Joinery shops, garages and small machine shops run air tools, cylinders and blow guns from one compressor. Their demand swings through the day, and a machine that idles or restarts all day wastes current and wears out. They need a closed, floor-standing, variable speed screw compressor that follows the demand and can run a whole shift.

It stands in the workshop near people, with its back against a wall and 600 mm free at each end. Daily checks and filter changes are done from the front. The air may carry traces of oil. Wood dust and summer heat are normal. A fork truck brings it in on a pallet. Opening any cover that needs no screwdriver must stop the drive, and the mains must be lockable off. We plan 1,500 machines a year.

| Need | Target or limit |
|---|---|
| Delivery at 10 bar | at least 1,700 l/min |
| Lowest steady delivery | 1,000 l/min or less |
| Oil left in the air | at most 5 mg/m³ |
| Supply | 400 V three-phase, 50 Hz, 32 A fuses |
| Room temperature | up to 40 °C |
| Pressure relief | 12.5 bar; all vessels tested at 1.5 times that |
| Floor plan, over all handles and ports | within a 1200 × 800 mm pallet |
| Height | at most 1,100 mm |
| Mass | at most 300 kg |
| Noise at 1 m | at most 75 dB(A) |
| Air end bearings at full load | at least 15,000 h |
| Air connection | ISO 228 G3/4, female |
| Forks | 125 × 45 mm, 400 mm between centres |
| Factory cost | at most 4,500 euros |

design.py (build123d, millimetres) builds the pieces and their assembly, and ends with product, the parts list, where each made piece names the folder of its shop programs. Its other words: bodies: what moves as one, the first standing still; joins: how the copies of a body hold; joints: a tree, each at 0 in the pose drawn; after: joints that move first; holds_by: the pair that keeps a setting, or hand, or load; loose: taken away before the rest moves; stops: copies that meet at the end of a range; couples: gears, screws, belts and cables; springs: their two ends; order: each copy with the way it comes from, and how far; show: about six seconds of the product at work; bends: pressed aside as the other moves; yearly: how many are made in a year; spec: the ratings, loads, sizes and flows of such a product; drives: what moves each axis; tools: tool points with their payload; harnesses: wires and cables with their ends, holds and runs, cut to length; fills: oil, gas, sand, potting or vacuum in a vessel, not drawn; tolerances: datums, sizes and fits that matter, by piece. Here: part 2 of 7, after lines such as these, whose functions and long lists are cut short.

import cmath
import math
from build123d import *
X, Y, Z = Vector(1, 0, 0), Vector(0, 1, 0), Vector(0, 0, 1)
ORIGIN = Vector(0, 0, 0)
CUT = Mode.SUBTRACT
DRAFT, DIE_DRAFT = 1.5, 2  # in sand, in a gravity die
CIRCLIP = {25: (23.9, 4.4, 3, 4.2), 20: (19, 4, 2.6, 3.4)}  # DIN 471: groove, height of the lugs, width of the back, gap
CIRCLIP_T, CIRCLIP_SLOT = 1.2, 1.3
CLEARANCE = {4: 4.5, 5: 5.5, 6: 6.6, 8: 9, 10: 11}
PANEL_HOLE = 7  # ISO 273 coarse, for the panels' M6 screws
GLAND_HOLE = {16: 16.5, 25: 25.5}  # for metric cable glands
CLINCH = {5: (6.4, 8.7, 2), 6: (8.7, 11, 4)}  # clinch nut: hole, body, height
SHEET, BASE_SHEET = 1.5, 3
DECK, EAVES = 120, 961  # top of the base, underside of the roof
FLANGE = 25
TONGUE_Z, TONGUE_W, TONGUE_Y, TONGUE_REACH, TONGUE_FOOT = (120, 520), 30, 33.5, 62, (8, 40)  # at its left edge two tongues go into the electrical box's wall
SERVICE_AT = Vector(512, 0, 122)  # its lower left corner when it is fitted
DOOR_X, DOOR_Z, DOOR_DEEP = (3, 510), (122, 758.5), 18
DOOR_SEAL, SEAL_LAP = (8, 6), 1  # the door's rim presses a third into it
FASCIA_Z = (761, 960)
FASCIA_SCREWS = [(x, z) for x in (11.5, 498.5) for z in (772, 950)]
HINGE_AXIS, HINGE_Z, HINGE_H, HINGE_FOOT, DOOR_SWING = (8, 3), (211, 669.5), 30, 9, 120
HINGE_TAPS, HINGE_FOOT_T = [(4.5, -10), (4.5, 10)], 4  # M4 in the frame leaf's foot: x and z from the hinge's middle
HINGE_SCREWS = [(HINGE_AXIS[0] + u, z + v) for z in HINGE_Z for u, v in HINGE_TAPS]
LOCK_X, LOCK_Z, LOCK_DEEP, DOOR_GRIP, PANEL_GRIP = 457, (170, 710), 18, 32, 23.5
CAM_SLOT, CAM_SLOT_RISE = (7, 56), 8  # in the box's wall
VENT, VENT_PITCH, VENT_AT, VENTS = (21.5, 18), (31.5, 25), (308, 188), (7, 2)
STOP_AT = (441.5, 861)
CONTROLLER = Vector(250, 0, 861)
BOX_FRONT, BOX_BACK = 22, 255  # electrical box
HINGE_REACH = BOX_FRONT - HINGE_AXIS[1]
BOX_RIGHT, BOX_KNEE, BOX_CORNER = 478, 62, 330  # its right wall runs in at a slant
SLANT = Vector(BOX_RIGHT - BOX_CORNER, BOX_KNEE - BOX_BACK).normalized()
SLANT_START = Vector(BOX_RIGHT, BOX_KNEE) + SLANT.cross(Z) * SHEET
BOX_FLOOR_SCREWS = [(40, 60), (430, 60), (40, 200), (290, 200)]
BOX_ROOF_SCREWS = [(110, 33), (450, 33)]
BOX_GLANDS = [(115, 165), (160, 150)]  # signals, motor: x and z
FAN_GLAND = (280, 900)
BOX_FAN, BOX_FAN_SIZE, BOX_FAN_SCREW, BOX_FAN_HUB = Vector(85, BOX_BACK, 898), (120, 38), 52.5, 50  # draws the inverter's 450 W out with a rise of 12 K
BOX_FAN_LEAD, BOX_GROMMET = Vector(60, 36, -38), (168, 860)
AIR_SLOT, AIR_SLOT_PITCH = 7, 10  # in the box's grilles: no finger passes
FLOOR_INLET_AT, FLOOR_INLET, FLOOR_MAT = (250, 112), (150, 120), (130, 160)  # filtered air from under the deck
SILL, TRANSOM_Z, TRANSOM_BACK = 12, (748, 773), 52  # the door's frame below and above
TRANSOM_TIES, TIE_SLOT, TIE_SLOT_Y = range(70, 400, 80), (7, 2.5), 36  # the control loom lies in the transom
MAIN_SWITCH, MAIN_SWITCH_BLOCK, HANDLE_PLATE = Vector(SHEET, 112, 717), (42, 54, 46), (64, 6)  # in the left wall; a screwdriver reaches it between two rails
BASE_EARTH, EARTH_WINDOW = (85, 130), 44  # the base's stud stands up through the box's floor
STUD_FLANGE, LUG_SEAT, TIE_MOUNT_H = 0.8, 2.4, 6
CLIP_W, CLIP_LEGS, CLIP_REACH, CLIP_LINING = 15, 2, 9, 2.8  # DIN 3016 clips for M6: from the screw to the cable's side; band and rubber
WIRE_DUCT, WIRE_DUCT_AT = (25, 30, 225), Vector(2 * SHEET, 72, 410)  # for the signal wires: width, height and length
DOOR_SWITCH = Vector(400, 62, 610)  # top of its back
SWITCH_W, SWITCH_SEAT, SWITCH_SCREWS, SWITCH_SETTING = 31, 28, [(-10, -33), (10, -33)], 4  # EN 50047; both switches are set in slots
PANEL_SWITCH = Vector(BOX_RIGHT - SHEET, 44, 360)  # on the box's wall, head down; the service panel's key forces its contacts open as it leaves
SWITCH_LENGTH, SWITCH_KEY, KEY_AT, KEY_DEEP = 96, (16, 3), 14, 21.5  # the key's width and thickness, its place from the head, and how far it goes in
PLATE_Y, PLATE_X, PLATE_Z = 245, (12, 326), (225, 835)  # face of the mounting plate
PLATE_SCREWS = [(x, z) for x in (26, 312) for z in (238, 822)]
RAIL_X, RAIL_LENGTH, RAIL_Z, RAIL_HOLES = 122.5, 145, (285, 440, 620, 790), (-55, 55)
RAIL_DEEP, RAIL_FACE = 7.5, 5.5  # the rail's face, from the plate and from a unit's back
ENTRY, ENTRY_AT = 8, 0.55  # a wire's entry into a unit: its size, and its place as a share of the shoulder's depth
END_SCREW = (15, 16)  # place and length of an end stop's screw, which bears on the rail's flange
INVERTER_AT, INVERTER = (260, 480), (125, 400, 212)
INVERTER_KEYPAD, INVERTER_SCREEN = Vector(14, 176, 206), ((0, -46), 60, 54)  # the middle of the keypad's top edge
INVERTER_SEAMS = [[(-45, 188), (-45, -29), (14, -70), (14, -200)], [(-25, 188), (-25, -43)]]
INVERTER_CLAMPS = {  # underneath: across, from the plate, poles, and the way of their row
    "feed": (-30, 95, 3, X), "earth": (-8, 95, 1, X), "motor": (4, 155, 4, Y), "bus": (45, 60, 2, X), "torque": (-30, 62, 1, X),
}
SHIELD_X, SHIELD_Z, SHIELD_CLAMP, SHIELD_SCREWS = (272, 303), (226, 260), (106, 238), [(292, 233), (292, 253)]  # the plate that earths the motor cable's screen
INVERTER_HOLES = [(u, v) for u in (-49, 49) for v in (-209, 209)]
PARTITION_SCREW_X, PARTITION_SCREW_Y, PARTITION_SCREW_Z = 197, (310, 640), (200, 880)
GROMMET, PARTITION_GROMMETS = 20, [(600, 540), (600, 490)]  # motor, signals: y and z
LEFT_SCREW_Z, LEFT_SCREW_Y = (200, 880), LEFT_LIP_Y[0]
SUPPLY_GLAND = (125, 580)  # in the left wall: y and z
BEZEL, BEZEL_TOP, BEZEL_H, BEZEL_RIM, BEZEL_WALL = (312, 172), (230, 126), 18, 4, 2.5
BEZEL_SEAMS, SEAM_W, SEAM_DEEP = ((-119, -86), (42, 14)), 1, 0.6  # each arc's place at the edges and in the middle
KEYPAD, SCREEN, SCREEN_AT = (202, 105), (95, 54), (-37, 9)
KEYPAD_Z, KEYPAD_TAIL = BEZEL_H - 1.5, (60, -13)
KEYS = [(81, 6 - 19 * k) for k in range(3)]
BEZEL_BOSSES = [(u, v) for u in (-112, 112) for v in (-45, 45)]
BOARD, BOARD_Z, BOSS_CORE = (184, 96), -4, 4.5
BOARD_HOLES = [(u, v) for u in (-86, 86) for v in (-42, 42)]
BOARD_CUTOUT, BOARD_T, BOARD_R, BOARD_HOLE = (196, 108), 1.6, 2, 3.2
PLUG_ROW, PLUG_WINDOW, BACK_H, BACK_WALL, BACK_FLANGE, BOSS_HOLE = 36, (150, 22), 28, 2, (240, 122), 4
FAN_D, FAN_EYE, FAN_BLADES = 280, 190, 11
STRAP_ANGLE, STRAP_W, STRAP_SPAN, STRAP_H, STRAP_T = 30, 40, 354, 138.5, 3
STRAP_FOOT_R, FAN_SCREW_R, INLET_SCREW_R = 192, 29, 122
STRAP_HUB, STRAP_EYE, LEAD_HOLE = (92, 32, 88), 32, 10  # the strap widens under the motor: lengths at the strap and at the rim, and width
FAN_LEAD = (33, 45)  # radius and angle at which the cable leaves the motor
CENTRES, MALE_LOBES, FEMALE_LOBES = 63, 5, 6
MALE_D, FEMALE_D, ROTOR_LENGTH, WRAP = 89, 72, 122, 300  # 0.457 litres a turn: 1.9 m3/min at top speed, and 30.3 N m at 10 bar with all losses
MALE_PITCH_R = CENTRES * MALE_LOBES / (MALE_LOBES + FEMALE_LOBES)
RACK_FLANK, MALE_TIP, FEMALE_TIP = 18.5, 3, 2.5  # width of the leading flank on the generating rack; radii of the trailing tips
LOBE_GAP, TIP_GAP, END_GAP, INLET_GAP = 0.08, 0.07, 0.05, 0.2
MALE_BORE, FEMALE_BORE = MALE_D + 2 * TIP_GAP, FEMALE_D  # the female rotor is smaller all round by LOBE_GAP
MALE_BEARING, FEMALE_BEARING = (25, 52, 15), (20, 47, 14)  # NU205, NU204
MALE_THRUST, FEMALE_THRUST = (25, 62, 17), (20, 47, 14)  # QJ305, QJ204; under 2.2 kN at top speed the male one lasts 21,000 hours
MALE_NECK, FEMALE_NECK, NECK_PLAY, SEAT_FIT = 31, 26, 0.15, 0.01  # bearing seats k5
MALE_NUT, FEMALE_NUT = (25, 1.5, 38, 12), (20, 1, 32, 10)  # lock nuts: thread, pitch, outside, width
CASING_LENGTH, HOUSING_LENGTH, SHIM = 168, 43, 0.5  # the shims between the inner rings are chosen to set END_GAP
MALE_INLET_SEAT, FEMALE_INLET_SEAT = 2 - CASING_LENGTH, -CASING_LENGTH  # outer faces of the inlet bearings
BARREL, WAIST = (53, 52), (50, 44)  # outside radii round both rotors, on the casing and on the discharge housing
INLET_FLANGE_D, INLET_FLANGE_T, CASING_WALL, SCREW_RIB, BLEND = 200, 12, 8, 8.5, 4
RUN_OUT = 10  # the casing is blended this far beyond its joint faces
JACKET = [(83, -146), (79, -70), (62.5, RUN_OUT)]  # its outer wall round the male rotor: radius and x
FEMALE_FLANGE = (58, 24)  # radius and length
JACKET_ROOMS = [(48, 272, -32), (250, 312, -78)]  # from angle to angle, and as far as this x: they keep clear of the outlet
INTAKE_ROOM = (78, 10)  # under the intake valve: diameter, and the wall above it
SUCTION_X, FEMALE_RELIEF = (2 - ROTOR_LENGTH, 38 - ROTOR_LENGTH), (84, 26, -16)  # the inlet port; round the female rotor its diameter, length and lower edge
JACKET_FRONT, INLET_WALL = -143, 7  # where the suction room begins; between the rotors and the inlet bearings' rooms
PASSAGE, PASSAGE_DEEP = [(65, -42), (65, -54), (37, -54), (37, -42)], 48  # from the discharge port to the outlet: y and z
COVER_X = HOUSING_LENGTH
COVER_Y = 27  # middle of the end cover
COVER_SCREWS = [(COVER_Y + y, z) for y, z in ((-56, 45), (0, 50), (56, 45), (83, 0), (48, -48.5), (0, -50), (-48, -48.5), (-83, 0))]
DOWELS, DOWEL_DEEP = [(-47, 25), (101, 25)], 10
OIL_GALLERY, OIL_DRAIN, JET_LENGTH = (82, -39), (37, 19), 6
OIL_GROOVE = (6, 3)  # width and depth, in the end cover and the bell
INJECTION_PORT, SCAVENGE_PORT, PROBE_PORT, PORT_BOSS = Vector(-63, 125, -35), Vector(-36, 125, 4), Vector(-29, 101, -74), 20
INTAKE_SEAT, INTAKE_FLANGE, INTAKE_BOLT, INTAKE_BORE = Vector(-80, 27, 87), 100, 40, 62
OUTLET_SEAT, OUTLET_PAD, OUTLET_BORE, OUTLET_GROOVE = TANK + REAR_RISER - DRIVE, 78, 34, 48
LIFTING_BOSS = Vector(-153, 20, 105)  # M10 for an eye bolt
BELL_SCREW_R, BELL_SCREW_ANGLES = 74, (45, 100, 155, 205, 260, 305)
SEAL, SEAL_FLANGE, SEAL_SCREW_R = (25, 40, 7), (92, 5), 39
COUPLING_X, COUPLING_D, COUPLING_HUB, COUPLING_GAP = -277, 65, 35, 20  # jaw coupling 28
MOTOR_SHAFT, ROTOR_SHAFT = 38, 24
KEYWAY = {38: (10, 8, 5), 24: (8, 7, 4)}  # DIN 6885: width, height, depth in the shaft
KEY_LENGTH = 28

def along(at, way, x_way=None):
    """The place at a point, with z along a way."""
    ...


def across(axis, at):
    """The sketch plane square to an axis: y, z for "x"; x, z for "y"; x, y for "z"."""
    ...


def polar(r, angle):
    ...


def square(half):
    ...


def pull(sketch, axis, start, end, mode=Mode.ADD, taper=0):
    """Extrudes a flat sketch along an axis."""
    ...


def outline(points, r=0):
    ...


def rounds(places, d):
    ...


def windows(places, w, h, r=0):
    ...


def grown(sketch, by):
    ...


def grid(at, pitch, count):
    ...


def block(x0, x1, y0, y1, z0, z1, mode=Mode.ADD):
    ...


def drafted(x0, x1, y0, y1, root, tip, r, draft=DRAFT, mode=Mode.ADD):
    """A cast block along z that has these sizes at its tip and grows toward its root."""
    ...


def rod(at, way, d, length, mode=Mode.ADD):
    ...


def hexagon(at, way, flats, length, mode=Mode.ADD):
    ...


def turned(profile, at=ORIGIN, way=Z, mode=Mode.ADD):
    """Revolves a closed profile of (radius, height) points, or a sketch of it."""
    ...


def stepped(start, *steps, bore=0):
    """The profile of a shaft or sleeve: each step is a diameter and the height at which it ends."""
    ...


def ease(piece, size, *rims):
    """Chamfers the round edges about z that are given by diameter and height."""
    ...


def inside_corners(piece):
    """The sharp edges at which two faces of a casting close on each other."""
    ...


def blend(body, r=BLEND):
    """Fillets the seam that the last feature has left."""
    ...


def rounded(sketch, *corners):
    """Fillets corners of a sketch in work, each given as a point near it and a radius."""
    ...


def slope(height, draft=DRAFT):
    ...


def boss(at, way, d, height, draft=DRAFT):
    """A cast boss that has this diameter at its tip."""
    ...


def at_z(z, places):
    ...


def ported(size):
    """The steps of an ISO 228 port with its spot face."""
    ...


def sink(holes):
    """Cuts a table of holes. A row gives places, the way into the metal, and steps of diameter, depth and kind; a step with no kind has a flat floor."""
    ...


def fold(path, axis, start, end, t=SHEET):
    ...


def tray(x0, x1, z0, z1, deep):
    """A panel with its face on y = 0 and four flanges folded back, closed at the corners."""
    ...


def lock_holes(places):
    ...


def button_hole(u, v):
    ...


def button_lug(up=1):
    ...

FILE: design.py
# ================================================================ electrical box, door and fascia
def make_box_wall():
    with BuildPart() as wall:
        fold([(DOOR_X[1], BOX_FRONT + SHEET), (BOX_RIGHT, BOX_FRONT + SHEET), (BOX_RIGHT, BOX_KNEE), (BOX_CORNER, BOX_BACK), (SHEET, BOX_BACK), (SHEET, BOX_FRONT), (FLANGE, BOX_FRONT)], "z", DECK, EAVES)
        pull(rounds(FASCIA_SCREWS, CLINCH[5][0]), "y", BOX_FRONT, BOX_FRONT + SHEET, CUT)
        pull(rounds(HINGE_SCREWS, CLEARANCE[4]), "y", BOX_FRONT, BOX_FRONT + SHEET, CUT)
        pull(windows([(DOOR_GRIP + CAM_SLOT[0] / 2, z + CAM_SLOT_RISE) for z in LOCK_Z], *CAM_SLOT), "x", BOX_RIGHT - SHEET, BOX_RIGHT, CUT)  # the lock cams turn into these
        pull(windows([(TONGUE_Y + BASE_SHEET / 2, SERVICE_AT.Z + z + 1) for z in TONGUE_Z], BASE_SHEET + 1.5, TONGUE_W + 2), "x", BOX_RIGHT - SHEET, BOX_RIGHT, CUT)
        pull(windows([(PANEL_SWITCH.Y, PANEL_SWITCH.Z + KEY_AT)], *(side + SWITCH_SETTING for side in SWITCH_KEY)), "x", BOX_RIGHT - SHEET, BOX_RIGHT, CUT)
        pull(switch_slots([(PANEL_SWITCH.Y + u, PANEL_SWITCH.Z - v) for u, v in SWITCH_SCREWS], 90), "x", BOX_RIGHT - SHEET, BOX_RIGHT, CUT)
        pull(rounds([(LEFT_SCREW_Y, z) for z in LEFT_SCREW_Z], CLINCH[6][0]), "x", SHEET, 2 * SHEET, CUT)
        pull(rounds([SUPPLY_GLAND], GLAND_HOLE[25]), "x", SHEET, 2 * SHEET, CUT)
        pull(button_hole(MAIN_SWITCH.Y, MAIN_SWITCH.Z), "x", SHEET, 2 * SHEET, CUT)
        for _, z in grid((0, 0), (0, AIR_SLOT_PITCH), (1, 11)):  # grille before the box fan
            chord = 2 * math.floor(math.sqrt((BOX_FAN_SIZE[0] / 2 - 2) ** 2 - z**2))
            pull(windows([(BOX_FAN.X, BOX_FAN.Z + z)], chord, AIR_SLOT, 3), "y", BOX_BACK - SHEET, BOX_BACK, CUT)
        pull(rounds([(BOX_FAN.X + u, BOX_FAN.Z + v) for u, v in square(BOX_FAN_SCREW)], CLEARANCE[4]), "y", BOX_BACK - SHEET, BOX_BACK, CUT)
        for places, d in ((PLATE_SCREWS, CLINCH[6][0]), (BOX_GLANDS, GLAND_HOLE[25]), ([FAN_GLAND], GLAND_HOLE[16]), ([BOX_GROMMET], GROMMET), ([(PARTITION_SCREW_X, z) for z in PARTITION_SCREW_Z], PANEL_HOLE)):
            pull(rounds(places, d), "y", BOX_BACK - SHEET, BOX_BACK, CUT)
    return wall.part


def box_plan(front):
    """Floor and ceiling are welded in between the box's walls."""
    left, back, right = 2 * SHEET, BOX_BACK - SHEET, BOX_RIGHT - SHEET
    return outline([(left, front), (right, front), (right, BOX_KNEE - 0.6), (BOX_CORNER - 0.9, back), (left, back)], 2)


def make_box_floor():
    w, h = FLOOR_INLET
    with BuildPart() as floor:
        pull(box_plan(BOX_FRONT + 3 * SHEET), "z", 0, SHEET)
        fold([(BOX_FRONT, SILL), (BOX_FRONT, 0), (BOX_FRONT + SILL, 0)], "x", FLANGE + 1, BOX_RIGHT - SHEET - 2)
        pull(windows(grid(FLOOR_INLET_AT, (w / 2, AIR_SLOT_PITCH), (2, h // AIR_SLOT_PITCH)), w / 2 - 5, AIR_SLOT, 3), "z", 0, SHEET, CUT)
        pull(rounds(BOX_FLOOR_SCREWS, PANEL_HOLE), "z", 0, SHEET, CUT)
        pull(rounds([BASE_EARTH], EARTH_WINDOW), "z", 0, SHEET, CUT)
    return floor.part


def make_box_ceiling():
    with BuildPart() as ceiling:
        pull(box_plan(BOX_FRONT + SHEET), "z", 0, SHEET)
        pull(rounds(BOX_ROOF_SCREWS, PANEL_HOLE), "z", 0, SHEET, CUT)
    return ceiling.part


def make_box_transom():  # ties the box's walls between door and fascia
    low, high = TRANSOM_Z
    with BuildPart() as transom:
        fold([(BOX_FRONT, high), (BOX_FRONT, low), (TRANSOM_BACK, low)], "x", FLANGE, BOX_RIGHT - SHEET)
        pull(windows([(x, TIE_SLOT_Y) for x in TRANSOM_TIES], *TIE_SLOT, 1), "z", low, low + SHEET, CUT)
    return transom.part


def make_door_seal():  # laid round the hinges' feet
    (x0, x1), (z0, z1), (width, t) = DOOR_X, DOOR_Z, DOOR_SEAL
    with BuildSketch() as strip:
        add(windows([((x0 + x1) / 2, (z0 + z1) / 2)], x1 - x0 + 2 * SEAL_LAP, z1 - z0 + 2 * SEAL_LAP))
        add(windows([(HINGE_AXIS[0], z) for z in HINGE_Z], 2 * HINGE_FOOT, HINGE_H), mode=CUT)
        offset(amount=-width, mode=CUT)
    with BuildPart() as seal:
        pull(strip.sketch, "y", BOX_FRONT - t, BOX_FRONT)
    return seal.part


PLATE_T = 2
PLATE_NUTS = [(INVERTER_AT[0] + u, INVERTER_AT[1] + v) for u, v in INVERTER_HOLES] + [(RAIL_X + u, z) for u in RAIL_HOLES for z in RAIL_Z] + SHIELD_SCREWS


def make_mounting_plate():
    with BuildPart() as plate:
        block(*PLATE_X, 0, PLATE_T, *PLATE_Z)
        pull(rounds(PLATE_SCREWS, CLEARANCE[6]), "y", 0, PLATE_T, CUT)
        pull(rounds(PLATE_NUTS, CLINCH[5][0]), "y", 0, PLATE_T, CUT)
    return plate.part


def make_shield_plate():
    leg, foot = SHIELD_X
    with BuildPart() as plate:
        fold([(foot, PLATE_Y), (leg, PLATE_Y), (leg, SHIELD_CLAMP[0] - 30)], "z", *SHIELD_Z, PLATE_T)
        fillet(plate.edges().filter_by(Axis.X).group_by(Axis.Y)[0], 4)
        pull(rounds(SHIELD_SCREWS, CLEARANCE[5]), "y", PLATE_Y - PLATE_T, PLATE_Y, CUT)
        pull(rounds([SHIELD_CLAMP], CLINCH[6][0]), "x", leg, leg + PLATE_T, CUT)
    return plate.part


def make_door():
    with BuildPart() as door:
        tray(*DOOR_X, *DOOR_Z, DOOR_DEEP)
        pull(windows(grid(VENT_AT, VENT_PITCH, VENTS), *VENT), "y", 0, SHEET, CUT)
        pull(lock_holes([(LOCK_X, z) for z in LOCK_Z]), "y", 0, SHEET, CUT)
        for z in HINGE_Z:
            block(0, HINGE_AXIS[0] + 6, 0, DOOR_DEEP, z - HINGE_H / 2 - 0.5, z + HINGE_H / 2 + 0.5, CUT)
    return door.part


def make_fascia():
    with BuildPart() as fascia:
        tray(*DOOR_X, *FASCIA_Z, BOX_FRONT)
        pull(windows([(CONTROLLER.X, CONTROLLER.Z)], *BOARD_CUTOUT, 3), "y", 0, SHEET, CUT)
        pull(rounds([(CONTROLLER.X + u, CONTROLLER.Z + v) for u, v in BEZEL_BOSSES], BOSS_HOLE), "y", 0, SHEET, CUT)
        pull(button_hole(*STOP_AT), "y", 0, SHEET, CUT)
        pull(rounds(FASCIA_SCREWS, CLEARANCE[5]), "y", 0, SHEET, CUT)
    return fascia.part


def make_hinge_frame_leaf():
    with BuildPart() as leaf:
        turned(stepped(-HINGE_H / 2, (4, -6), (9, 6), (4, HINGE_H / 2)))
        block(-3, 2, 0, HINGE_REACH, -6, 6)
        block(-3, HINGE_FOOT, HINGE_REACH - HINGE_FOOT_T, HINGE_REACH, -14, 14)
        pull(rounds(HINGE_TAPS, 4), "y", HINGE_REACH - HINGE_FOOT_T, HINGE_REACH, CUT)
        pull(Rot(0, 0, -DOOR_SWING) * outline([(0, 0), (3, -HINGE_AXIS[1]), (8.5, -HINGE_AXIS[1]), (8.5, -5), (0, -4.5)]), "z", -6, 6)  # the open door rests on this nose
    return leaf.part


def make_hinge_door_leaf():
    inside = SHEET - HINGE_AXIS[1]
    with BuildPart() as leaf:
        rod((0, 0, -HINGE_H / 2), Z, 9, HINGE_H)
        pull(outline([(0, inside), (30, inside), (30, inside + 3), (0, 3)]), "z", -HINGE_H / 2, HINGE_H / 2)
        turned(stepped(-HINGE_H / 2, (4.1, -6.05), (9.4, 6.05), (4.1, HINGE_H / 2)), mode=CUT)
    return leaf.part


def make_lock_housing():
    with BuildPart() as housing:
        turned([(0, 0), (14, 0), (14, 1.5), (11.5, 4.5), (0, 4.5)])
        with BuildSketch() as barrel:
            Circle(11)
            Rectangle(20, 20, mode=Mode.INTERSECT)
        extrude(barrel.sketch, -LOCK_DEEP)
        turned(stepped(-LOCK_DEEP, (12.2, 0), (16.2, 4.5)), mode=CUT)
    return housing.part


def make_lock_insert():
    with BuildPart() as insert:
        turned(stepped(-LOCK_DEEP - 0.1, (12, 0.05), (16, 4)))
        block(-4, 4, -4, 4, -LOCK_DEEP - 3, 0)
        block(-3, 3, -3, 3, -2, 4, CUT)  # square key socket
        rod((0, 0, -LOCK_DEEP - 3), Z, 6, 10, CUT)
    return insert.part


def make_lock_cam(grip):
    """The cranked tongue; grip: from the panel's face to the face that it bears with."""
    seat = -LOCK_DEEP - 0.1
    with BuildPart() as cam:
        fold([(35, -grip), (14, -grip), (9.5, seat), (-8, seat)], "y", -8, 8, 3)
        block(-4, 4, -4, 4, -grip - 3, 0, CUT)
        for s in (-1, 1):  # ramps that draw the door on to its seal
            pull(outline([(2 * s, -grip), (8 * s, -grip), (8 * s, -grip - 2)]), "x", 18, 35, CUT)
    return cam.part


def make_stop_body():
    with BuildPart() as body:
        turned(stepped(-13, (22, 0), (29.5, 14)))
        button_lug()
        rod((0, 0, 3), Z, 26.3, 11, CUT)
    return body.part


def make_stop_label():
    with BuildPart() as label:
        rod(ORIGIN, Z, 46, 0.5)
        pull(button_hole(0, 0), "z", 0, 0.5, CUT)
    return label.part


def make_stop_head():
    with BuildPart() as head:
        turned([(0, 8), (13, 8), (13, 19.5), (20, 21), (20, 31), (0, 31)])
        fillet(head.edges().group_by(Axis.Z)[-1], 4)
    return head.part


def make_stop_contacts():
    with BuildPart() as contacts:
        turned(stepped(-13, (29, -2), bore=22))
        block(-15, 15, -15, 15, -19, -13)
        pull(windows([(-5, 0), (5, 0)], 9.7, 38), "z", -47, -19)
    return contacts.part


def make_ring(outside, bore, height):
    with BuildPart() as ring:
        turned(stepped(0, (outside, height), bore=bore))
    return ring.part


# ================================================================ controller and switchgear
def bezel_body(wall):
    steps = ((0, BEZEL, 0), (BEZEL_RIM - wall / 2, BEZEL, 0.3), (BEZEL_H - wall, BEZEL_TOP, -1.6 * wall))
    with BuildPart() as body:
        loft([across("z", z) * windows([(0, 0)], w - 2 * wall - less, h - 2 * wall - less, 6 - wall) for z, (w, h), less in steps], ruled=True)
        fillet([edge for z, *_ in steps[1:] for edge in body.edges().filter_by_position(Axis.Z, z - 0.1, z + 0.1)], 1.5 * BEZEL_WALL - wall)
    return body.part


def core_bosses():  # the board's bosses are cored from the front, under the keypad
    for u, v in BOARD_HOLES:
        turned([(0, BOSS_CORE), (1.5, BOSS_CORE), (1.7, KEYPAD_Z), (0, KEYPAD_Z)], (u, v, 0), mode=CUT)


def bezel_outside():
    with BuildSketch() as seams:
        for edge, middle in BEZEL_SEAMS:
            with BuildLine(mode=Mode.PRIVATE):
                arc = ThreePointArc((edge, -BEZEL[1] / 2), (middle, 0), (edge, BEZEL[1] / 2))
            SlotArc(arc, SEAM_W)
    with BuildPart() as grooves:
        pull(seams.sketch, "z", BEZEL_RIM + 0.5, BEZEL_H)
        add(bezel_body(0).moved(Location((0, 0, -SEAM_DEEP))), mode=CUT)
    with BuildPart() as body:
        add(bezel_body(0))
        add(grooves.part, mode=CUT)
        pull(windows([(0, 0)], KEYPAD[0] + 0.6, KEYPAD[1] + 0.6, 1), "z", KEYPAD_Z, BEZEL_H, CUT)
        core_bosses()
    return body.part


def make_bezel():
    under = KEYPAD_Z - BEZEL_WALL
    with BuildPart() as bezel:
        add(bezel_outside())
        add(bezel_body(BEZEL_WALL), mode=CUT)
        drafted(-KEYPAD[0] / 2 - 2, KEYPAD[0] / 2 + 2, -KEYPAD[1] / 2 - 2, KEYPAD[1] / 2 + 2, KEYPAD_Z, under, 2)
        blend(bezel, BEZEL_WALL / 2)
        pull(windows([SCREEN_AT], SCREEN[0] + 0.6, SCREEN[1] + 0.6), "z", under, BEZEL_H, CUT)
        pull(windows([KEYPAD_TAIL], 4, 14, 1), "z", under, BEZEL_H, CUT)  # for the keypad's tail
        for places, foot, top, pilot in ((BEZEL_BOSSES, 0, BEZEL_H - 2, 2.8), (BOARD_HOLES, BOARD_Z, under + 0.5, 2.3)):
            for u, v in places:
                turned([(0, foot), (1.2 * pilot, foot), (1.2 * pilot + 0.3, top), (0, top)], (u, v, 0))
                blend(bezel, BEZEL_WALL / 4)
                turned([(0, foot), (pilot / 2 + 0.06, foot), (pilot / 2 - 0.11, top - 0.3), (0, top - 0.3)], (u, v, 0), mode=CUT)
        core_bosses()
    return bezel.part


def make_keypad():
    with BuildPart() as keypad:
        pull(windows([(0, 0)], *KEYPAD, 1), "z", 0, 0.8)
        pull(rounds(KEYS, 14), "z", 0.8, 2)
        pull(windows([SCREEN_AT], SCREEN[0] + 0.4, SCREEN[1] + 0.4), "z", 0, 1, CUT)
    return keypad.part


def make_display():
    with BuildPart() as display:
        pull(windows([(0, -3)], 105, 64), "z", -4, 0)
        pull(windows([(0, 0)], *SCREEN), "z", 0, 3)
    return display.part


def make_controller_board():
    with BuildPart() as board:
        pull(windows([(0, 0)], *BOARD, BOARD_R), "z", 0, BOARD_T)
        pull(rounds(BOARD_HOLES, BOARD_HOLE), "z", 0, BOARD_T, CUT)
    return board.part


def back_outside():
    w, h = (side / 2 + BACK_WALL for side in BOARD_CUTOUT)
    with BuildPart() as body:
        drafted(-w, w, -h, h, 0, BACK_H, 5)
        fillet(body.edges().group_by(Axis.Z)[-1], 1.5 * BACK_WALL)
        pull(windows([(0, 0)], *BACK_FLANGE, 6), "z", 0, BEZEL_WALL)
        fillet(inside_corners(body.part), 1)
    return body.part


def make_controller_back():
    w, h = (side / 2 for side in BOARD_CUTOUT)
    with BuildPart() as back:
        add(back_outside())
        drafted(-w, w, -h, h, 0, BACK_H - BACK_WALL, 3, mode=CUT)
        fillet(inside_corners(back.part), BACK_WALL / 2)
        pull(windows([(0, PLUG_ROW)], *PLUG_WINDOW, 2), "z", BACK_H - BACK_WALL, BACK_H, CUT)  # the plugs go in here
        pull(rounds(BEZEL_BOSSES, BOSS_HOLE), "z", 0, BEZEL_WALL, CUT)
    return back.part


def make_inverter():
    (w, h, _), d, hood = INVERTER, INVERTER_KEYPAD.Z, INVERTER_SEAMS[0][0][1]
    with BuildSketch() as seams:
        for seam in [*INVERTER_SEAMS, [(-w / 2, hood), (w / 2, hood)]]:
            for start, end in zip(seam, seam[1:]):
                SlotCenterPoint((Vector(start) + end) / 2, end, 1)
    with BuildPart() as inverter:
        block(-w / 2, w / 2, -h / 2, h / 2, 0, d)
        fillet(inverter.edges().group_by(Axis.Z)[-1], 6)
        pull(seams.sketch, "z", d - 1, d, CUT)
        block(-w / 2, w / 2, -h / 2 - 17, h / 2 + 17, 0, 2)
        pull(rounds(INVERTER_HOLES, CLEARANCE[5]), "z", 0, 2, CUT)
        pull(windows(grid((0, 28), (10, 0), (11, 1)), 6, 44), "y", -h / 2, h / 2, CUT)  # heat sink
        pull(windows(grid((0, 115), (54, 10), (2, 11)), 48, 5), "y", h / 2 - 4, h / 2, CUT)  # its fan's outlet
        for u, out, poles, row in INVERTER_CLAMPS.values():
            pull(windows([(u, out)], 8 + 10 * (poles - 1) * row.X, 8 + 10 * (poles - 1) * row.Y), "y", -h / 2, 2 - h / 2, CUT)
    return inverter.part


def make_inverter_keypad():
    with BuildPart() as keypad:
        pull(outline([(-38, 0), (-38, -150), (0, -172), (38, -150), (38, 0)], 6), "z", 0, 5)
        pull(windows(INVERTER_SCREEN[:1], *INVERTER_SCREEN[1:]), "z", 4, 5, CUT)
        pull(windows([(0, 5)], 60, 10), "z", 0, 3)  # release tab
        pull(windows([(28, -113)], 5, 20, 2), "z", 5, 6)
        pull(windows([(-22, -90), (22, -90), (-22, -138), (22, -138), (0, -143)], 16, 11, 3), "z", 5, 6)
        pull(windows([(0, -100), (0, -126), (-12, -113), (12, -113)], 10, 11, 2), "z", 5, 6)
    return keypad.part


def make_din_rail():  # IEC 60715, 35 x 7.5
    half = [(13.5, 0), (13.5, 6.5), (17.5, 6.5), (17.5, 7.5), (12.5, 7.5), (12.5, 1)]
    with BuildPart() as rail:
        pull(outline(half + [(-y, z) for y, z in half[::-1]]), "x", -RAIL_LENGTH / 2, RAIL_LENGTH / 2)
        pull(rounds([(u, 0) for u in RAIL_HOLES], CLEARANCE[5]), "z", 0, 1, CUT)
    return rail.part


def wire_entries(w, h, poles, z):
    """Cuts a row of entries into the top and the bottom of a unit."""
    with Locations((0, 0, z)), GridLocations(w / poles, h, poles, 2):
        Box(min(0.7 * w / poles, ENTRY), 2 * ENTRY, ENTRY, mode=CUT)


def make_rail_device(w, h, d, nose, shoulder, poles, toggle=0):
    """A unit for the 35 mm rail of IEC 60715; its lips take the rail's flanges. One without poles is an end stop."""
    with BuildPart() as device:
        block(-w / 2, w / 2, -h / 2, h / 2, 0, RAIL_FACE + shoulder)
        block(-w / 2, w / 2, -nose / 2, nose / 2, 0, RAIL_FACE + d)
        chamfer(device.edges().filter_by(Axis.X).group_by(Axis.Z)[-1], 1.5)
        block(-w, w, -16, 16, 0, RAIL_FACE, CUT)
        block(-w, w, -17.6, 17.6, RAIL_FACE - 1.2, RAIL_FACE, CUT)
        if poles:
            wire_entries(w, h, poles, RAIL_FACE + ENTRY_AT * shoulder)
            wells = rounds(grid((0, 0), (w / poles, h - ENTRY), (poles, 2)), min(0.7 * w / poles, 5))  # for the screwdriver
            pull(wells, "z", RAIL_FACE + 0.8 * shoulder, RAIL_FACE + shoulder, CUT)
        else:
            rod((0, END_SCREW[0], RAIL_FACE), Z, 4, shoulder, CUT)
        if toggle:
            pull(windows([(0, toggle)], w - toggle, toggle, 2), "z", RAIL_FACE + d, RAIL_FACE + d + toggle)
    return device.part


def make_handle_plate():
    with BuildPart() as plate:
        pull(windows([(0, 0)], HANDLE_PLATE[0], HANDLE_PLATE[0], 4), "z", 0, HANDLE_PLATE[1])
        fillet(plate.edges().group_by(Axis.Z)[-1], 1.5)
        rod(ORIGIN, -Z, 22, 10)
        button_lug(-1)
        rod((0, 0, -10), Z, 12.1, 10 + HANDLE_PLATE[1], CUT)
    return plate.part


def make_main_handle():
    with BuildPart() as handle:
        pull(windows([(0, 0)], 12, 48, 4), "z", 10, 24)
        fillet(handle.edges().group_by(Axis.Z)[-1], 2)
        turned(stepped(-10.4, (12, HANDLE_PLATE[1] + 0.05), (52, 10)))
        pull(rounds(grid((0, 16.5), (13, 0), (3, 1)), 7), "x", -6, 6, CUT)  # for padlocks
    return handle.part


def make_main_switch():
    w, h, deep = MAIN_SWITCH_BLOCK
    with BuildPart() as switch:
        pull(windows([(0, 0)], w, h, 2), "z", -deep, -SHEET)
        rod(ORIGIN, -Z, 22, 10.5, CUT)
        wire_entries(w, h, 3, -ENTRY_AT * deep)
        pull(rounds(grid((0, 0), (w / 3, h - ENTRY), (3, 2)), 5), "z", -deep, -0.8 * deep, CUT)
    return switch.part


def make_box_fan_frame():
    side, deep = BOX_FAN_SIZE
    with BuildPart() as frame:
        for z in (0, deep - 4):
            pull(windows([(0, 0)], side, side, 4), "z", z, z + 4)
        rod(ORIGIN, Z, side - 0.4, deep)
        rod(ORIGIN, Z, side - 4, deep, CUT)
        rod((0, 0, deep), -Z, BOX_FAN_HUB, 3)
        for w, h in ((side - 2, 4), (4, side - 2)):
            pull(windows([(0, 0)], w, h), "z", deep - 3, deep)
        pull(rounds(square(BOX_FAN_SCREW), 9), "z", 0, deep)
        pull(rounds(square(BOX_FAN_SCREW), 4.3), "z", 0, deep, CUT)
    return frame.part


def make_box_fan_rotor():
    with BuildPart() as rotor:
        rod((0, 0, 0.5), Z, BOX_FAN_HUB, BOX_FAN_SIZE[1] - 3.8)
        with Locations((0, 0, 17.5)), PolarLocations(38.5, 5):
            Box(34, 34, 1.5, rotation=(45, 0, 0))
    return rotor.part


def make_finger_guard():
    side = BOX_FAN_SIZE[0]
    with BuildSketch() as grille:
        RectangleRounded(side, side, 4)
        for r in range(side // 2 - 3, AIR_SLOT_PITCH, -AIR_SLOT_PITCH):
            Circle(r, mode=CUT)
            Circle(r - AIR_SLOT)
        for turn in (-45, 45):
            Rectangle(side, 3, rotation=turn)
        add(rounds(square(BOX_FAN_SCREW), CLEARANCE[4]), mode=CUT)
    with BuildPart() as guard:
        pull(grille.sketch, "z", 0, SHEET)
    return guard.part


SWITCH_HOLES = [(at_z(SWITCH_W, SWITCH_SCREWS), -Z, (8, SWITCH_W - SWITCH_SEAT), (4.3, SWITCH_W))]


def make_door_switch():
    """Its back lies on z = 0, its head is at y = 0, and the tongue enters from +x."""
    with BuildPart() as switch:
        pull(windows([(0, -SWITCH_LENGTH / 2)], SWITCH_W, SWITCH_LENGTH, 2), "z", 0, SWITCH_W)
        block(-8, 16, -15.8, -12.2, 3, 28, CUT)
        sink(SWITCH_HOLES)
    return switch.part


def make_panel_switch():
    """As the door's switch, with its head turned: the key enters from the back."""
    with BuildPart() as switch:
        pull(windows([(0, -SWITCH_LENGTH / 2)], SWITCH_W, SWITCH_LENGTH, 2), "z", 0, SWITCH_W)
        pull(windows([(0, -KEY_AT)], SWITCH_KEY[0] + 4, SWITCH_KEY[1] + 1.5), "z", 0, KEY_DEEP + 2, CUT)
        sink(SWITCH_HOLES)
    return switch.part


def make_panel_key():  # welded into the service panel
    (width, t), heel = SWITCH_KEY, TONGUE_FOOT[0]
    x, y, z = PANEL_SWITCH - SERVICE_AT + (-KEY_DEEP, 0, KEY_AT - t / 2)
    with BuildPart() as key:
        fold([(SHEET, z + 25), (SHEET, z), (y + width / 2, z)], "x", heel, heel + width, t)
        block(x, heel, y - width / 2, y + width / 2, z, z + t)
        chamfer(key.edges().filter_by(Axis.Z).group_by(Axis.X)[0], 2)
    return key.part


def make_switch_tongue():
    reach = DOOR_SWITCH.Y - SHEET
    with BuildPart() as tongue:
        fold([(-6, -15.5), (reach, -15.5), (reach, 10)], "z", 7.5, 23.5, 3)
    return tongue.part


def switch_slots(places, turn=0):
    with BuildSketch() as slots:
        with Locations(*places):
            SlotCenterToCenter(SWITCH_SETTING, CLEARANCE[4], rotation=turn)
    return slots.sketch


def make_switch_bracket():  # welded to the box's slanted wall
    x, y, z = DOOR_SWITCH
    heel = SLANT_START + SLANT * (x + BASE_SHEET - SLANT_START.X) / SLANT.X
    with BuildPart() as bracket:
        fold([(heel.X, y - 20), (heel.X, heel.Y), tuple(heel - SLANT * 30)[:2]], "z", z - 60, z - 10, BASE_SHEET)
        pull(switch_slots([(y - u, z + v) for u, v in SWITCH_SCREWS]), "x", x, heel.X, CUT)
    return bracket.part


def make_weld_stud():  # M6 x 16
    with BuildPart() as pin:
        turned(stepped(0, (12, STUD_FLANGE), (6, 16)))
    return pin.part


def make_gland(thread, cable):
    with BuildPart() as gland:
        turned(stepped(-9, (thread, 8), (thread + 3, 24), bore=cable))
        hexagon(ORIGIN, Z, thread + 5, 4)
        hexagon((0, 0, 8), Z, thread + 4, 10)
        rod((0, 0, -9), Z, cable, 33, CUT)
    return gland.part


def make_tie_mount():
    with BuildPart() as mount:
        pull(windows([(0, 0)], 28, 28, 2), "z", 0, 1.5)
        block(-4, 4, -7, 7, 0, TIE_MOUNT_H)
        block(-4, 4, -3, 3, 1.5, TIE_MOUNT_H - 2, CUT)
    return mount.part


def make_p_clip(d, wall):
    """Its screw stands on the origin, its loop lies toward +x, and the cable runs along y."""
    loop = [(d / 2 + CLIP_REACH, d / 2 + wall)]
    with BuildPart() as band:
        block(-CLIP_W / 2, loop[0][0], -CLIP_W / 2, CLIP_W / 2, 0, CLIP_LEGS)
        fillet(band.edges().filter_by(Axis.Z).group_by(Axis.X)[0], 6)
        pull(rounds(loop, d + 2 * wall - 0.1), "y", -CLIP_W / 2, CLIP_W / 2)
        pull(rounds(loop, d), "y", -CLIP_W / 2, CLIP_W / 2, CUT)
        rod(ORIGIN, Z, 6.4, CLIP_LEGS, CUT)
    return band.part


def make_wire_duct():
    """A slotted duct with its lid on; its back lies on x = 0."""
    (w, h, length), pitch = WIRE_DUCT, 12.5
    with BuildPart() as duct:
        block(0, h, -w / 2, w / 2, 0, length)
        block(1.5, h - 1.2, 1.2 - w / 2, w / 2 - 1.2, 0, length, CUT)
        pull(windows(grid((h / 2 + 1, length / 2), (0, pitch), (1, round(length / pitch) - 1)), h - 10, 4.5), "y", -w, w, CUT)
    return duct.part


def make_grommet():  # its tapered lip is pushed through the hole
    bore, neck = 7.5, GROMMET / 2
    with BuildPart() as grommet:
        turned([(bore, -SHEET - 3), (neck - 0.3, -SHEET - 3), (neck + 1.3, -SHEET - 0.6), (neck + 1.3, -SHEET), (neck, -SHEET), (neck, 0), (neck + 2.5, 0), (neck + 2.5, 2), (bore, 2)])
        for radius, r in ((neck + 2.5, 0.8), (bore, 0.4)):
            fillet([edge for edge in grommet.edges().filter_by(GeomType.CIRCLE) if math.isclose(edge.radius, radius)], r)
    return grommet.part

# ================================================================ fan
def fan_fixings():
    """The strap's two screws, then the inlet ring's four."""
    return [polar(STRAP_FOOT_R, STRAP_ANGLE + a) for a in (0, 180)] + [polar(INLET_SCREW_R, STRAP_ANGLE + 45 + 90 * k) for k in range(4)]


def fan_screws():
    return [polar(FAN_SCREW_R, 90 * k) for k in range(4)]


def make_fan_strap():
    half, foot, (root, tip, reach) = STRAP_SPAN / 2, STRAP_FOOT_R + 4 * STRAP_T, (size / 2 for size in STRAP_HUB)
    with BuildPart() as strap:
        fold([(foot, STRAP_T), (half, STRAP_T), (half, STRAP_H), (-half, STRAP_H), (-half, STRAP_T), (-foot, STRAP_T)], "y", -STRAP_W / 2, STRAP_W / 2, STRAP_T)
        hub = [(root, STRAP_W / 2), (tip, reach), (-tip, reach), (-root, STRAP_W / 2)]
        pull(outline(hub + [(-u, -v) for u, v in hub]), "z", STRAP_H - STRAP_T, STRAP_H)
        pull(rounds([(0, 0)], STRAP_EYE), "z", 0, STRAP_H, CUT)
        pull(rounds([polar(*FAN_LEAD)], LEAD_HOLE), "z", 0, STRAP_H, CUT)
        pull(rounds(fan_screws() + [(-STRAP_FOOT_R, 0), (STRAP_FOOT_R, 0)], CLEARANCE[6]), "z", 0, STRAP_H, CUT)
    return strap.part


def make_fan_stator():
    top = STRAP_H - STRAP_T
    with BuildPart() as stator:
        turned(stepped(66, (80, top), (26, top + 6)))
        fillet(stator.edges().group_by(Axis.Z)[-1], 5)
        rod((*polar(*FAN_LEAD), top), Z, 9.5, STRAP_T + 0.5)  # the cable's bush
        rod((0, 0, 66), Z, 12.1, 44, CUT)
        for u, v in fan_screws():
            rod((u, v, top), -Z, 6, 11, CUT)
    return stator.part


def make_fan_wheel():
    r, eye, back, shroud = FAN_D / 2, FAN_EYE / 2, 114, 68
    with BuildSketch() as blades:  # curved backward
        for k in range(FAN_BLADES):
            turn = 360 * k / FAN_BLADES + 20
            with BuildLine(mode=Mode.PRIVATE):
                arc = ThreePointArc(polar(eye + 4, turn), polar(120, turn + 19), polar(r - 2, turn + 31))
            SlotArc(arc, 1.2)
    with BuildPart() as wheel:
        turned([(0, 58), (46, 58), (46, 101), (72, 101), (88, back - 1.5), (r, back - 1.5), (r, back), (87.5, back), (71.5, 102.5), (52, 102.5), (48, 116), (41, 116), (41, 65.9), (6, 65.9), (6, 108), (0, 108)])
        turned([(eye, 46), (eye + 1.2, 46), (eye + 1.2, 58), (eye + 4, 64), (eye + 12, shroud - 1.2), (r, shroud - 1.2), (r, shroud), (eye + 11.5, shroud), (eye + 3, 65), (eye, 58)])
        pull(blades.sketch, "z", shroud - 0.5, back - 1)
        tabs = [polar(radius, 360 * k / FAN_BLADES + turn) for k in range(FAN_BLADES) for radius, turn in ((106, 27), (129, 45))]
        pull(rounds(tabs, 4), "z", back, back + 0.8)
    return wheel.part


def make_inlet_ring():
    with BuildPart() as ring:
        turned([(132, 0), (132, 1.5), (107, 1.5), (97, 9), (92, 24), (92, 53), (90.5, 53), (90.5, 23.5), (96, 8), (106.5, 0)])
        pull(rounds([polar(INLET_SCREW_R, 45 + 90 * k) for k in range(4)], CLEARANCE[6]), "z", 0, 2, CUT)
    return ring.part


# ================================================================ air end
def rotor_flanks(steps=12):
    """The four flanks of a male lobe, and those of the female groove that roll on them, as complex points.
    On the trailing side each rotor's round tip generates the other's flank; the leading side comes from one rack, a parabola with a round foot."""
    ratio, height, addendum = MALE_LOBES / FEMALE_LOBES, MALE_D / 2 - MALE_PITCH_R, FEMALE_D / 2 + MALE_PITCH_R - CENTRES
    male_arm, female_arm = MALE_D / 2 - MALE_TIP, FEMALE_D / 2 - FEMALE_TIP
    steep = math.atan(2 * height / RACK_FLANK)
    foot = addendum / (1 - math.cos(steep))
    shares = [k / steps for k in range(steps + 1)]

    def tip_centre(axis, arm, normal):
        lean = ((MALE_PITCH_R - axis) / normal).real
        return MALE_PITCH_R + normal * (math.sqrt(lean**2 + arm**2 - (MALE_PITCH_R - axis) ** 2) - lean)

    def on_tip(centre, r, turn):
        normal = (centre - MALE_PITCH_R) / abs(centre - MALE_PITCH_R)
        return centre + r * normal, normal, turn

    def on_rack(rise, run, angle):
        side = rise * math.tan(angle)
        return complex(MALE_PITCH_R + rise, side), cmath.rect(1, angle), (side - run) / MALE_PITCH_R

    # The two tips touch each other when both their centres lie on one line through the pitch point.
    way = min((cmath.rect(1, -k / 5000) for k in range(6000)), key=lambda n: abs(tip_centre(CENTRES, female_arm, n) - tip_centre(0, male_arm, n) - n * (MALE_TIP + FEMALE_TIP)))
    male_turn, female_turn = cmath.phase(tip_centre(0, male_arm, way)), cmath.phase(CENTRES - tip_centre(CENTRES, female_arm, way))
    contacts = [  # point, normal, and how far the male rotor has turned
        [on_tip(CENTRES - cmath.rect(female_arm, female_turn * s), -FEMALE_TIP, male_turn + female_turn * (1 - s) / ratio) for s in (math.sinh(5 * s) / math.sinh(5) for s in shares)],
        [on_tip(cmath.rect(male_arm, male_turn * s), MALE_TIP, male_turn * s) for s in shares[::-1]],
        [on_rack(height * (1 - s**2), RACK_FLANK * s, math.atan(2 * height * s / RACK_FLANK)) for s in shares],
        [on_rack(foot * (1 - math.cos(steep * s)) - addendum, RACK_FLANK + foot * (math.sin(steep) - math.sin(steep * s)), steep * s) for s in shares[::-1]],
    ]
    contacts[0][-1] = contacts[1][0]
    lobe = [[point * cmath.rect(1, -turn) for point, _, turn in flank] for flank in contacts]
    groove = [[(point + LOBE_GAP * normal - CENTRES) * cmath.rect(1, turn * ratio) for point, normal, turn in flank] for flank in contacts]
    return lobe, groove


def rotor_lobes(flanks, count, hand):
    """The helical body: the flanks repeated round the axis, joined by arcs about it."""
    with BuildSketch(Plane.XY.offset(-ROTOR_LENGTH)) as section:
        with BuildLine():
            for k in range(count):
                here, following = (cmath.rect(1, -hand * 2 * math.pi * i / count) for i in (k, k + 1))
                for flank in flanks:
                    Spline(*[((p * here).real, (p * here).imag) for p in flank])
                a, b = flanks[-1][-1] * here, flanks[0][0] * following
                ThreePointArc(*[(p.real, p.imag) for p in (a, (a + b) * abs(a) / abs(a + b), b)])
        make_face()
    return Solid.extrude_linear_with_rotation(section.sketch.face(), (0, 0, -ROTOR_LENGTH), (0, 0, ROTOR_LENGTH - END_GAP), hand * WRAP * MALE_LOBES / count)


def thrust_shoulder(roller, thrust):
    return COVER_X - thrust[2] - SHIM - roller[2]


def key_slot(d, middle):
    width, height, depth = KEYWAY[d]
    with BuildSketch(Plane.YZ.offset(d / 2 - depth)) as slot:
        with Locations((0, middle)):
            SlotOverall(KEY_LENGTH, width, rotation=90)
    extrude(slot.sketch, height, mode=CUT)


ROTOR_HUB_X = COUPLING_X + 2 * COUPLING_HUB + COUPLING_GAP
ROTOR_KEY_X = ROTOR_HUB_X - COUPLING_HUB / 2
MALE_END, FEMALE_END = ROTOR_HUB_X - COUPLING_HUB, FEMALE_INLET_SEAT - 4
GRINDING_RELIEF, SLIP_FIT = (0.6, 2), 0.02  # less on the diameter, and width; where a bearing only passes


def inlet_journal(bearing, seat, neck):
    """Toward the lobes: the seal's track or a stub, the circlip's groove, the bearing's seat, its relief and the neck."""
    bore, _, width = bearing
    less, relief = GRINDING_RELIEF
    return (bore - SLIP_FIT, seat - CIRCLIP_SLOT), (CIRCLIP[bore][0], seat), (bore + SEAT_FIT, seat + width - relief), (bore - less, seat + width), (neck - NECK_PLAY, -ROTOR_LENGTH)


def discharge_journal(bearing, thrust, neck, nut):
    """From the lobes: the neck, a relief, the seat of both bearings, and the lock nut's thread behind its relief."""
    bore, pitch, _, width = nut
    shoulder, (less, relief) = thrust_shoulder(bearing, thrust), GRINDING_RELIEF
    return (neck - NECK_PLAY, shoulder), (bore - less, shoulder + relief), (bore + SEAT_FIT, COVER_X - 3), (bore - 1.6 * pitch, COVER_X), (bore, COVER_X + width + 2 * pitch)


def male_journals():
    with BuildPart() as journals:
        turned(stepped(MALE_END, (ROTOR_SHAFT, ROTOR_HUB_X), *inlet_journal(MALE_BEARING, MALE_INLET_SEAT, MALE_NECK)))
        turned(stepped(-END_GAP, *discharge_journal(MALE_BEARING, MALE_THRUST, MALE_NECK, MALE_NUT)))
        ends = journals.edges().group_by(Axis.Z)
        chamfer(ends[0] + ends[-1], 1)
        ease(journals, 0.3, (MALE_BEARING[0] - SLIP_FIT, ROTOR_HUB_X))
    return journals.part


def female_journals():
    with BuildPart() as journals:
        turned(stepped(FEMALE_END, *inlet_journal(FEMALE_BEARING, FEMALE_INLET_SEAT, FEMALE_NECK)))
        turned(stepped(-END_GAP, *discharge_journal(FEMALE_BEARING, FEMALE_THRUST, FEMALE_NECK, FEMALE_NUT)))
        ends = journals.edges().group_by(Axis.Z)
        chamfer(ends[0] + ends[-1], 0.8)
    return journals.part


def make_male_rotor():  # left-handed; the seal's track is induction hardened to 55 HRC and ground
    with BuildPart() as rotor:
        add(rotor_lobes(rotor_flanks()[0], MALE_LOBES, -1))
        add(male_journals())
        key_slot(ROTOR_SHAFT, ROTOR_KEY_X)
    return rotor.part


def make_female_rotor():  # right-handed
    with BuildPart() as rotor:
        add(rotor_lobes(rotor_flanks()[1], FEMALE_LOBES, 1))
        add(female_journals())
    return rotor.part


def cover_outline():
    """The flange of the end cover: y and z."""
    half = [(0, 60), (57, 56), (66, 49), (92, 0), (58, -54), (48, -59), (0, -60)]
    with BuildSketch() as shape:
        with BuildLine():
            for s in (-1, 1):
                p = [(COVER_Y + s * y, z) for y, z in half]
                Line(p[0], p[1])
                for a, b, r in zip(p[1:], p[2:], (14, 95, 80, 18)):
                    RadiusArc(a, b, s * r)
                Line(p[5], p[6])
        make_face()
    return shape.sketch


def twin_outline(male_r, female_r):
    """Two circles on the rotors' axes and their tangents."""
    lean = math.degrees(math.acos((male_r - female_r) / CENTRES))
    (a, b), (c, d) = polar(male_r, lean), polar(female_r, lean)
    with BuildSketch() as shape:
        with BuildLine():
            ThreePointArc((a, b), (-male_r, 0), (a, -b))
            Line((a, -b), (CENTRES + c, -d))
            ThreePointArc((CENTRES + c, -d), (CENTRES + female_r, 0), (CENTRES + c, d))
            Line((CENTRES + c, d), (a, b))
        make_face()
    return shape.sketch


def bell_screws():
    return [polar(BELL_SCREW_R, angle) for angle in BELL_SCREW_ANGLES]


def seal_screws():
    return [polar(SEAL_SCREW_R, angle) for angle in (60, 180, 300)]


def oil_groove(start, end):
    with BuildSketch() as shape:
        SlotCenterPoint((Vector(start) + Vector(end)) / 2, end, OIL_GROOVE[0])
    return shape.sketch


def joint_outline():
    """The section of the discharge housing, parted on z = 0: a rib round each screw and dowel, and a lip over the discharge passage."""
    (right, _), (_, low), (left, _), _ = PASSAGE
    with BuildSketch() as shape:
        add(twin_outline(*WAIST))
        for y, z in [*COVER_SCREWS, *DOWELS, OIL_GALLERY]:
            r, up = SCREW_RIB if (y, z) in COVER_SCREWS else SCREW_RIB - 1, math.copysign(1, z)
            add(rounds([(y, z)], 2 * r))
            u, v = polar(r, DRAFT)
            root = u + slope(abs(z) + v)
            if z:
                add(outline([(y - up * root, 0), (y + up * root, 0), (y + up * u, z + up * v), (y - up * u, z + up * v)]))
        add(windows([((left + right) / 2, low + 6)], right - left + 16, 24, 10))
    return grown(grown(shape.sketch, BLEND), -BLEND)


def jacket_profile():
    """The casing's outer wall round the male rotor, and its flange for the bell."""
    end, rim, neck = -CASING_LENGTH - RUN_OUT, (INLET_FLANGE_D / 2, INLET_FLANGE_T - CASING_LENGTH), JACKET[0]
    with BuildSketch() as profile:
        with BuildLine():
            ThreePointArc(*JACKET)
            Polyline(JACKET[-1], (0, RUN_OUT), (0, end), (rim[0], end), rim, neck)
        make_face()
        rounded(profile, (neck, 3 * BLEND), (rim, BLEND))
    return profile.sketch


def port_boss():
    """The pad for the oil's injection and return; it is widest on the parting."""
    (x, face, z), right, top = INJECTION_PORT, SCAVENGE_PORT.X + 15, SCAVENGE_PORT.Z + 13
    low = z - PORT_BOSS
    left, crown = x - PORT_BOSS + slope(low), face + 1.5 - slope(low)
    with BuildPart() as pad:
        pull(outline([(x - PORT_BOSS, low), (x + PORT_BOSS - 4, low), (right, 0), (right - 6, top), (left + 6, top), (left, 0)], 12), "y", CENTRES, crown + 1)
        pull(outline([(0, 2 * low), (crown + slope(2 * low), 2 * low), (crown, 0), (crown - slope(2 * top), 2 * top), (0, 2 * top)]), "x", -CASING_LENGTH, 0, Mode.INTERSECT)
    return pad.part


def casing_body(stock=0):
    """The outside of the casting, parted on z = 0, with stock on its joint faces."""
    end, intake, outlet = -CASING_LENGTH, INTAKE_FLANGE / 2, OUTLET_PAD / 2
    (flange, t), barrel = FEMALE_FLANGE, BARREL[1]
    with BuildSketch() as female_side:
        add(outline([(0, end - RUN_OUT), (barrel, end - RUN_OUT), (barrel, -2 * t), (flange, -t), (flange, RUN_OUT), (0, RUN_OUT)]))
        rounded(female_side, ((barrel, -2 * t), 30), ((flange, -t), 30))
    with BuildPart() as body:
        turned(jacket_profile(), way=X)
        turned(female_side.sketch, Y * CENTRES, X)
        blend(body, 2.5 * BLEND)
        drafted(INTAKE_SEAT.X - intake, INTAKE_SEAT.X + intake, INTAKE_SEAT.Y - intake, INTAKE_SEAT.Y + intake, 0, INTAKE_SEAT.Z + stock, 10)
        blend(body)
        drafted(OUTLET_SEAT.X - outlet, 5, OUTLET_SEAT.Y - outlet, OUTLET_SEAT.Y + outlet, 0, OUTLET_SEAT.Z - stock, 10)
        blend(body)
        add(port_boss())
        blend(body)
        boss((LIFTING_BOSS.X, LIFTING_BOSS.Y, JACKET[0][0] - CASING_WALL), Z, 24, LIFTING_BOSS.Z + 1.5 - JACKET[0][0] + CASING_WALL)
        blend(body)
        split(bisect_by=across("x", stock), keep=Keep.BOTTOM)
        split(bisect_by=across("x", end - stock))
    return body.part


def drum(d, start, end, r):
    """The profile of a round core with both rims rounded."""
    with BuildSketch() as profile:
        add(outline(stepped(start, (d, end))))
        rounded(profile, ((d / 2, start), r), ((d / 2, end), r))
    return profile.sketch


def jacket_room(start, stop, end):
    """A sector of the room between the male rotor's barrel and the outer wall; the angles run from +y over the top."""
    with BuildSketch() as profile:
        with BuildLine():
            wall = ThreePointArc(*[(r - CASING_WALL, x) for r, x in JACKET])
            Polyline(wall @ 1, (0, RUN_OUT), (0, JACKET[0][1]), wall @ 0)
        make_face()
        add(outline(stepped(JACKET_FRONT, (INLET_FLANGE_D, end), bore=2 * BARREL[0])), mode=Mode.INTERSECT)
        fillet(profile.vertices(), BLEND + 1)
    with BuildPart() as room:
        revolve(along(ORIGIN, X, (0, *polar(1, start))) * (Plane.XZ * profile.sketch), Axis.X, stop - start)
        fillet(room.faces().filter_by(GeomType.PLANE).filter_by(Axis.X, reverse=True).edges(), BLEND)
    return room.part


def suction_room():
    """The cored room that lies as a jacket round the bores. They are open to it until a groove is full: for three quarters of the male rotor's turn."""
    (front, back), (relief, length, edge), (dome, roof) = SUCTION_X, FEMALE_RELIEF, INTAKE_ROOM
    side = polar(MALE_D / 2, 45)[0]
    with BuildPart() as port:
        turned(drum(2 * BARREL[0] + 24, front, back, BLEND), way=X)
        with BuildPart(mode=CUT):
            extrude(Rot(135, 0, 0) * outline([(front, -side), (back, side), (back, -MALE_D), (front, -MALE_D)]), MALE_D, both=True)  # this edge follows the lobes
            split(bisect_by=Plane.XY, keep=Keep.BOTTOM)
    with BuildPart() as female_port:
        rod((front, CENTRES, 0), X, relief, length)
        split(bisect_by=across("z", edge))
        fillet(female_port.edges().filter_by(Axis.X).group_by(Axis.Z)[0], BLEND)
        fillet(female_port.faces().filter_by(Axis.X).edges(), BLEND - 1)
    with BuildPart() as room:
        add(jacket_room(*JACKET_ROOMS[0]))
        for at in square(INTAKE_BOLT)[::2]:  # bosses round the intake valve's front screws
            turned(drum(2 * SCREW_RIB, -3 * CASING_WALL - 2, 0, BLEND), INTAKE_SEAT + at, mode=CUT)
            blend(room, BLEND / 2)
        add([port.part, female_port.part, jacket_room(*JACKET_ROOMS[1])])
        turned(drum(dome, BARREL[0] + 1 - INTAKE_SEAT.Z, -roof, BLEND), INTAKE_SEAT)
        rod(INTAKE_SEAT, -Z, INTAKE_BORE, roof + 1)
    return room.part


ROTOR_AXES = ((0, MALE_BORE, MALE_NECK, MALE_BEARING, MALE_INLET_SEAT), (CENTRES, FEMALE_BORE, FEMALE_NECK, FEMALE_BEARING, FEMALE_INLET_SEAT))
INJECTION_FLOOR = INJECTION_PORT - Y * ported("G1/2")[-1][1]
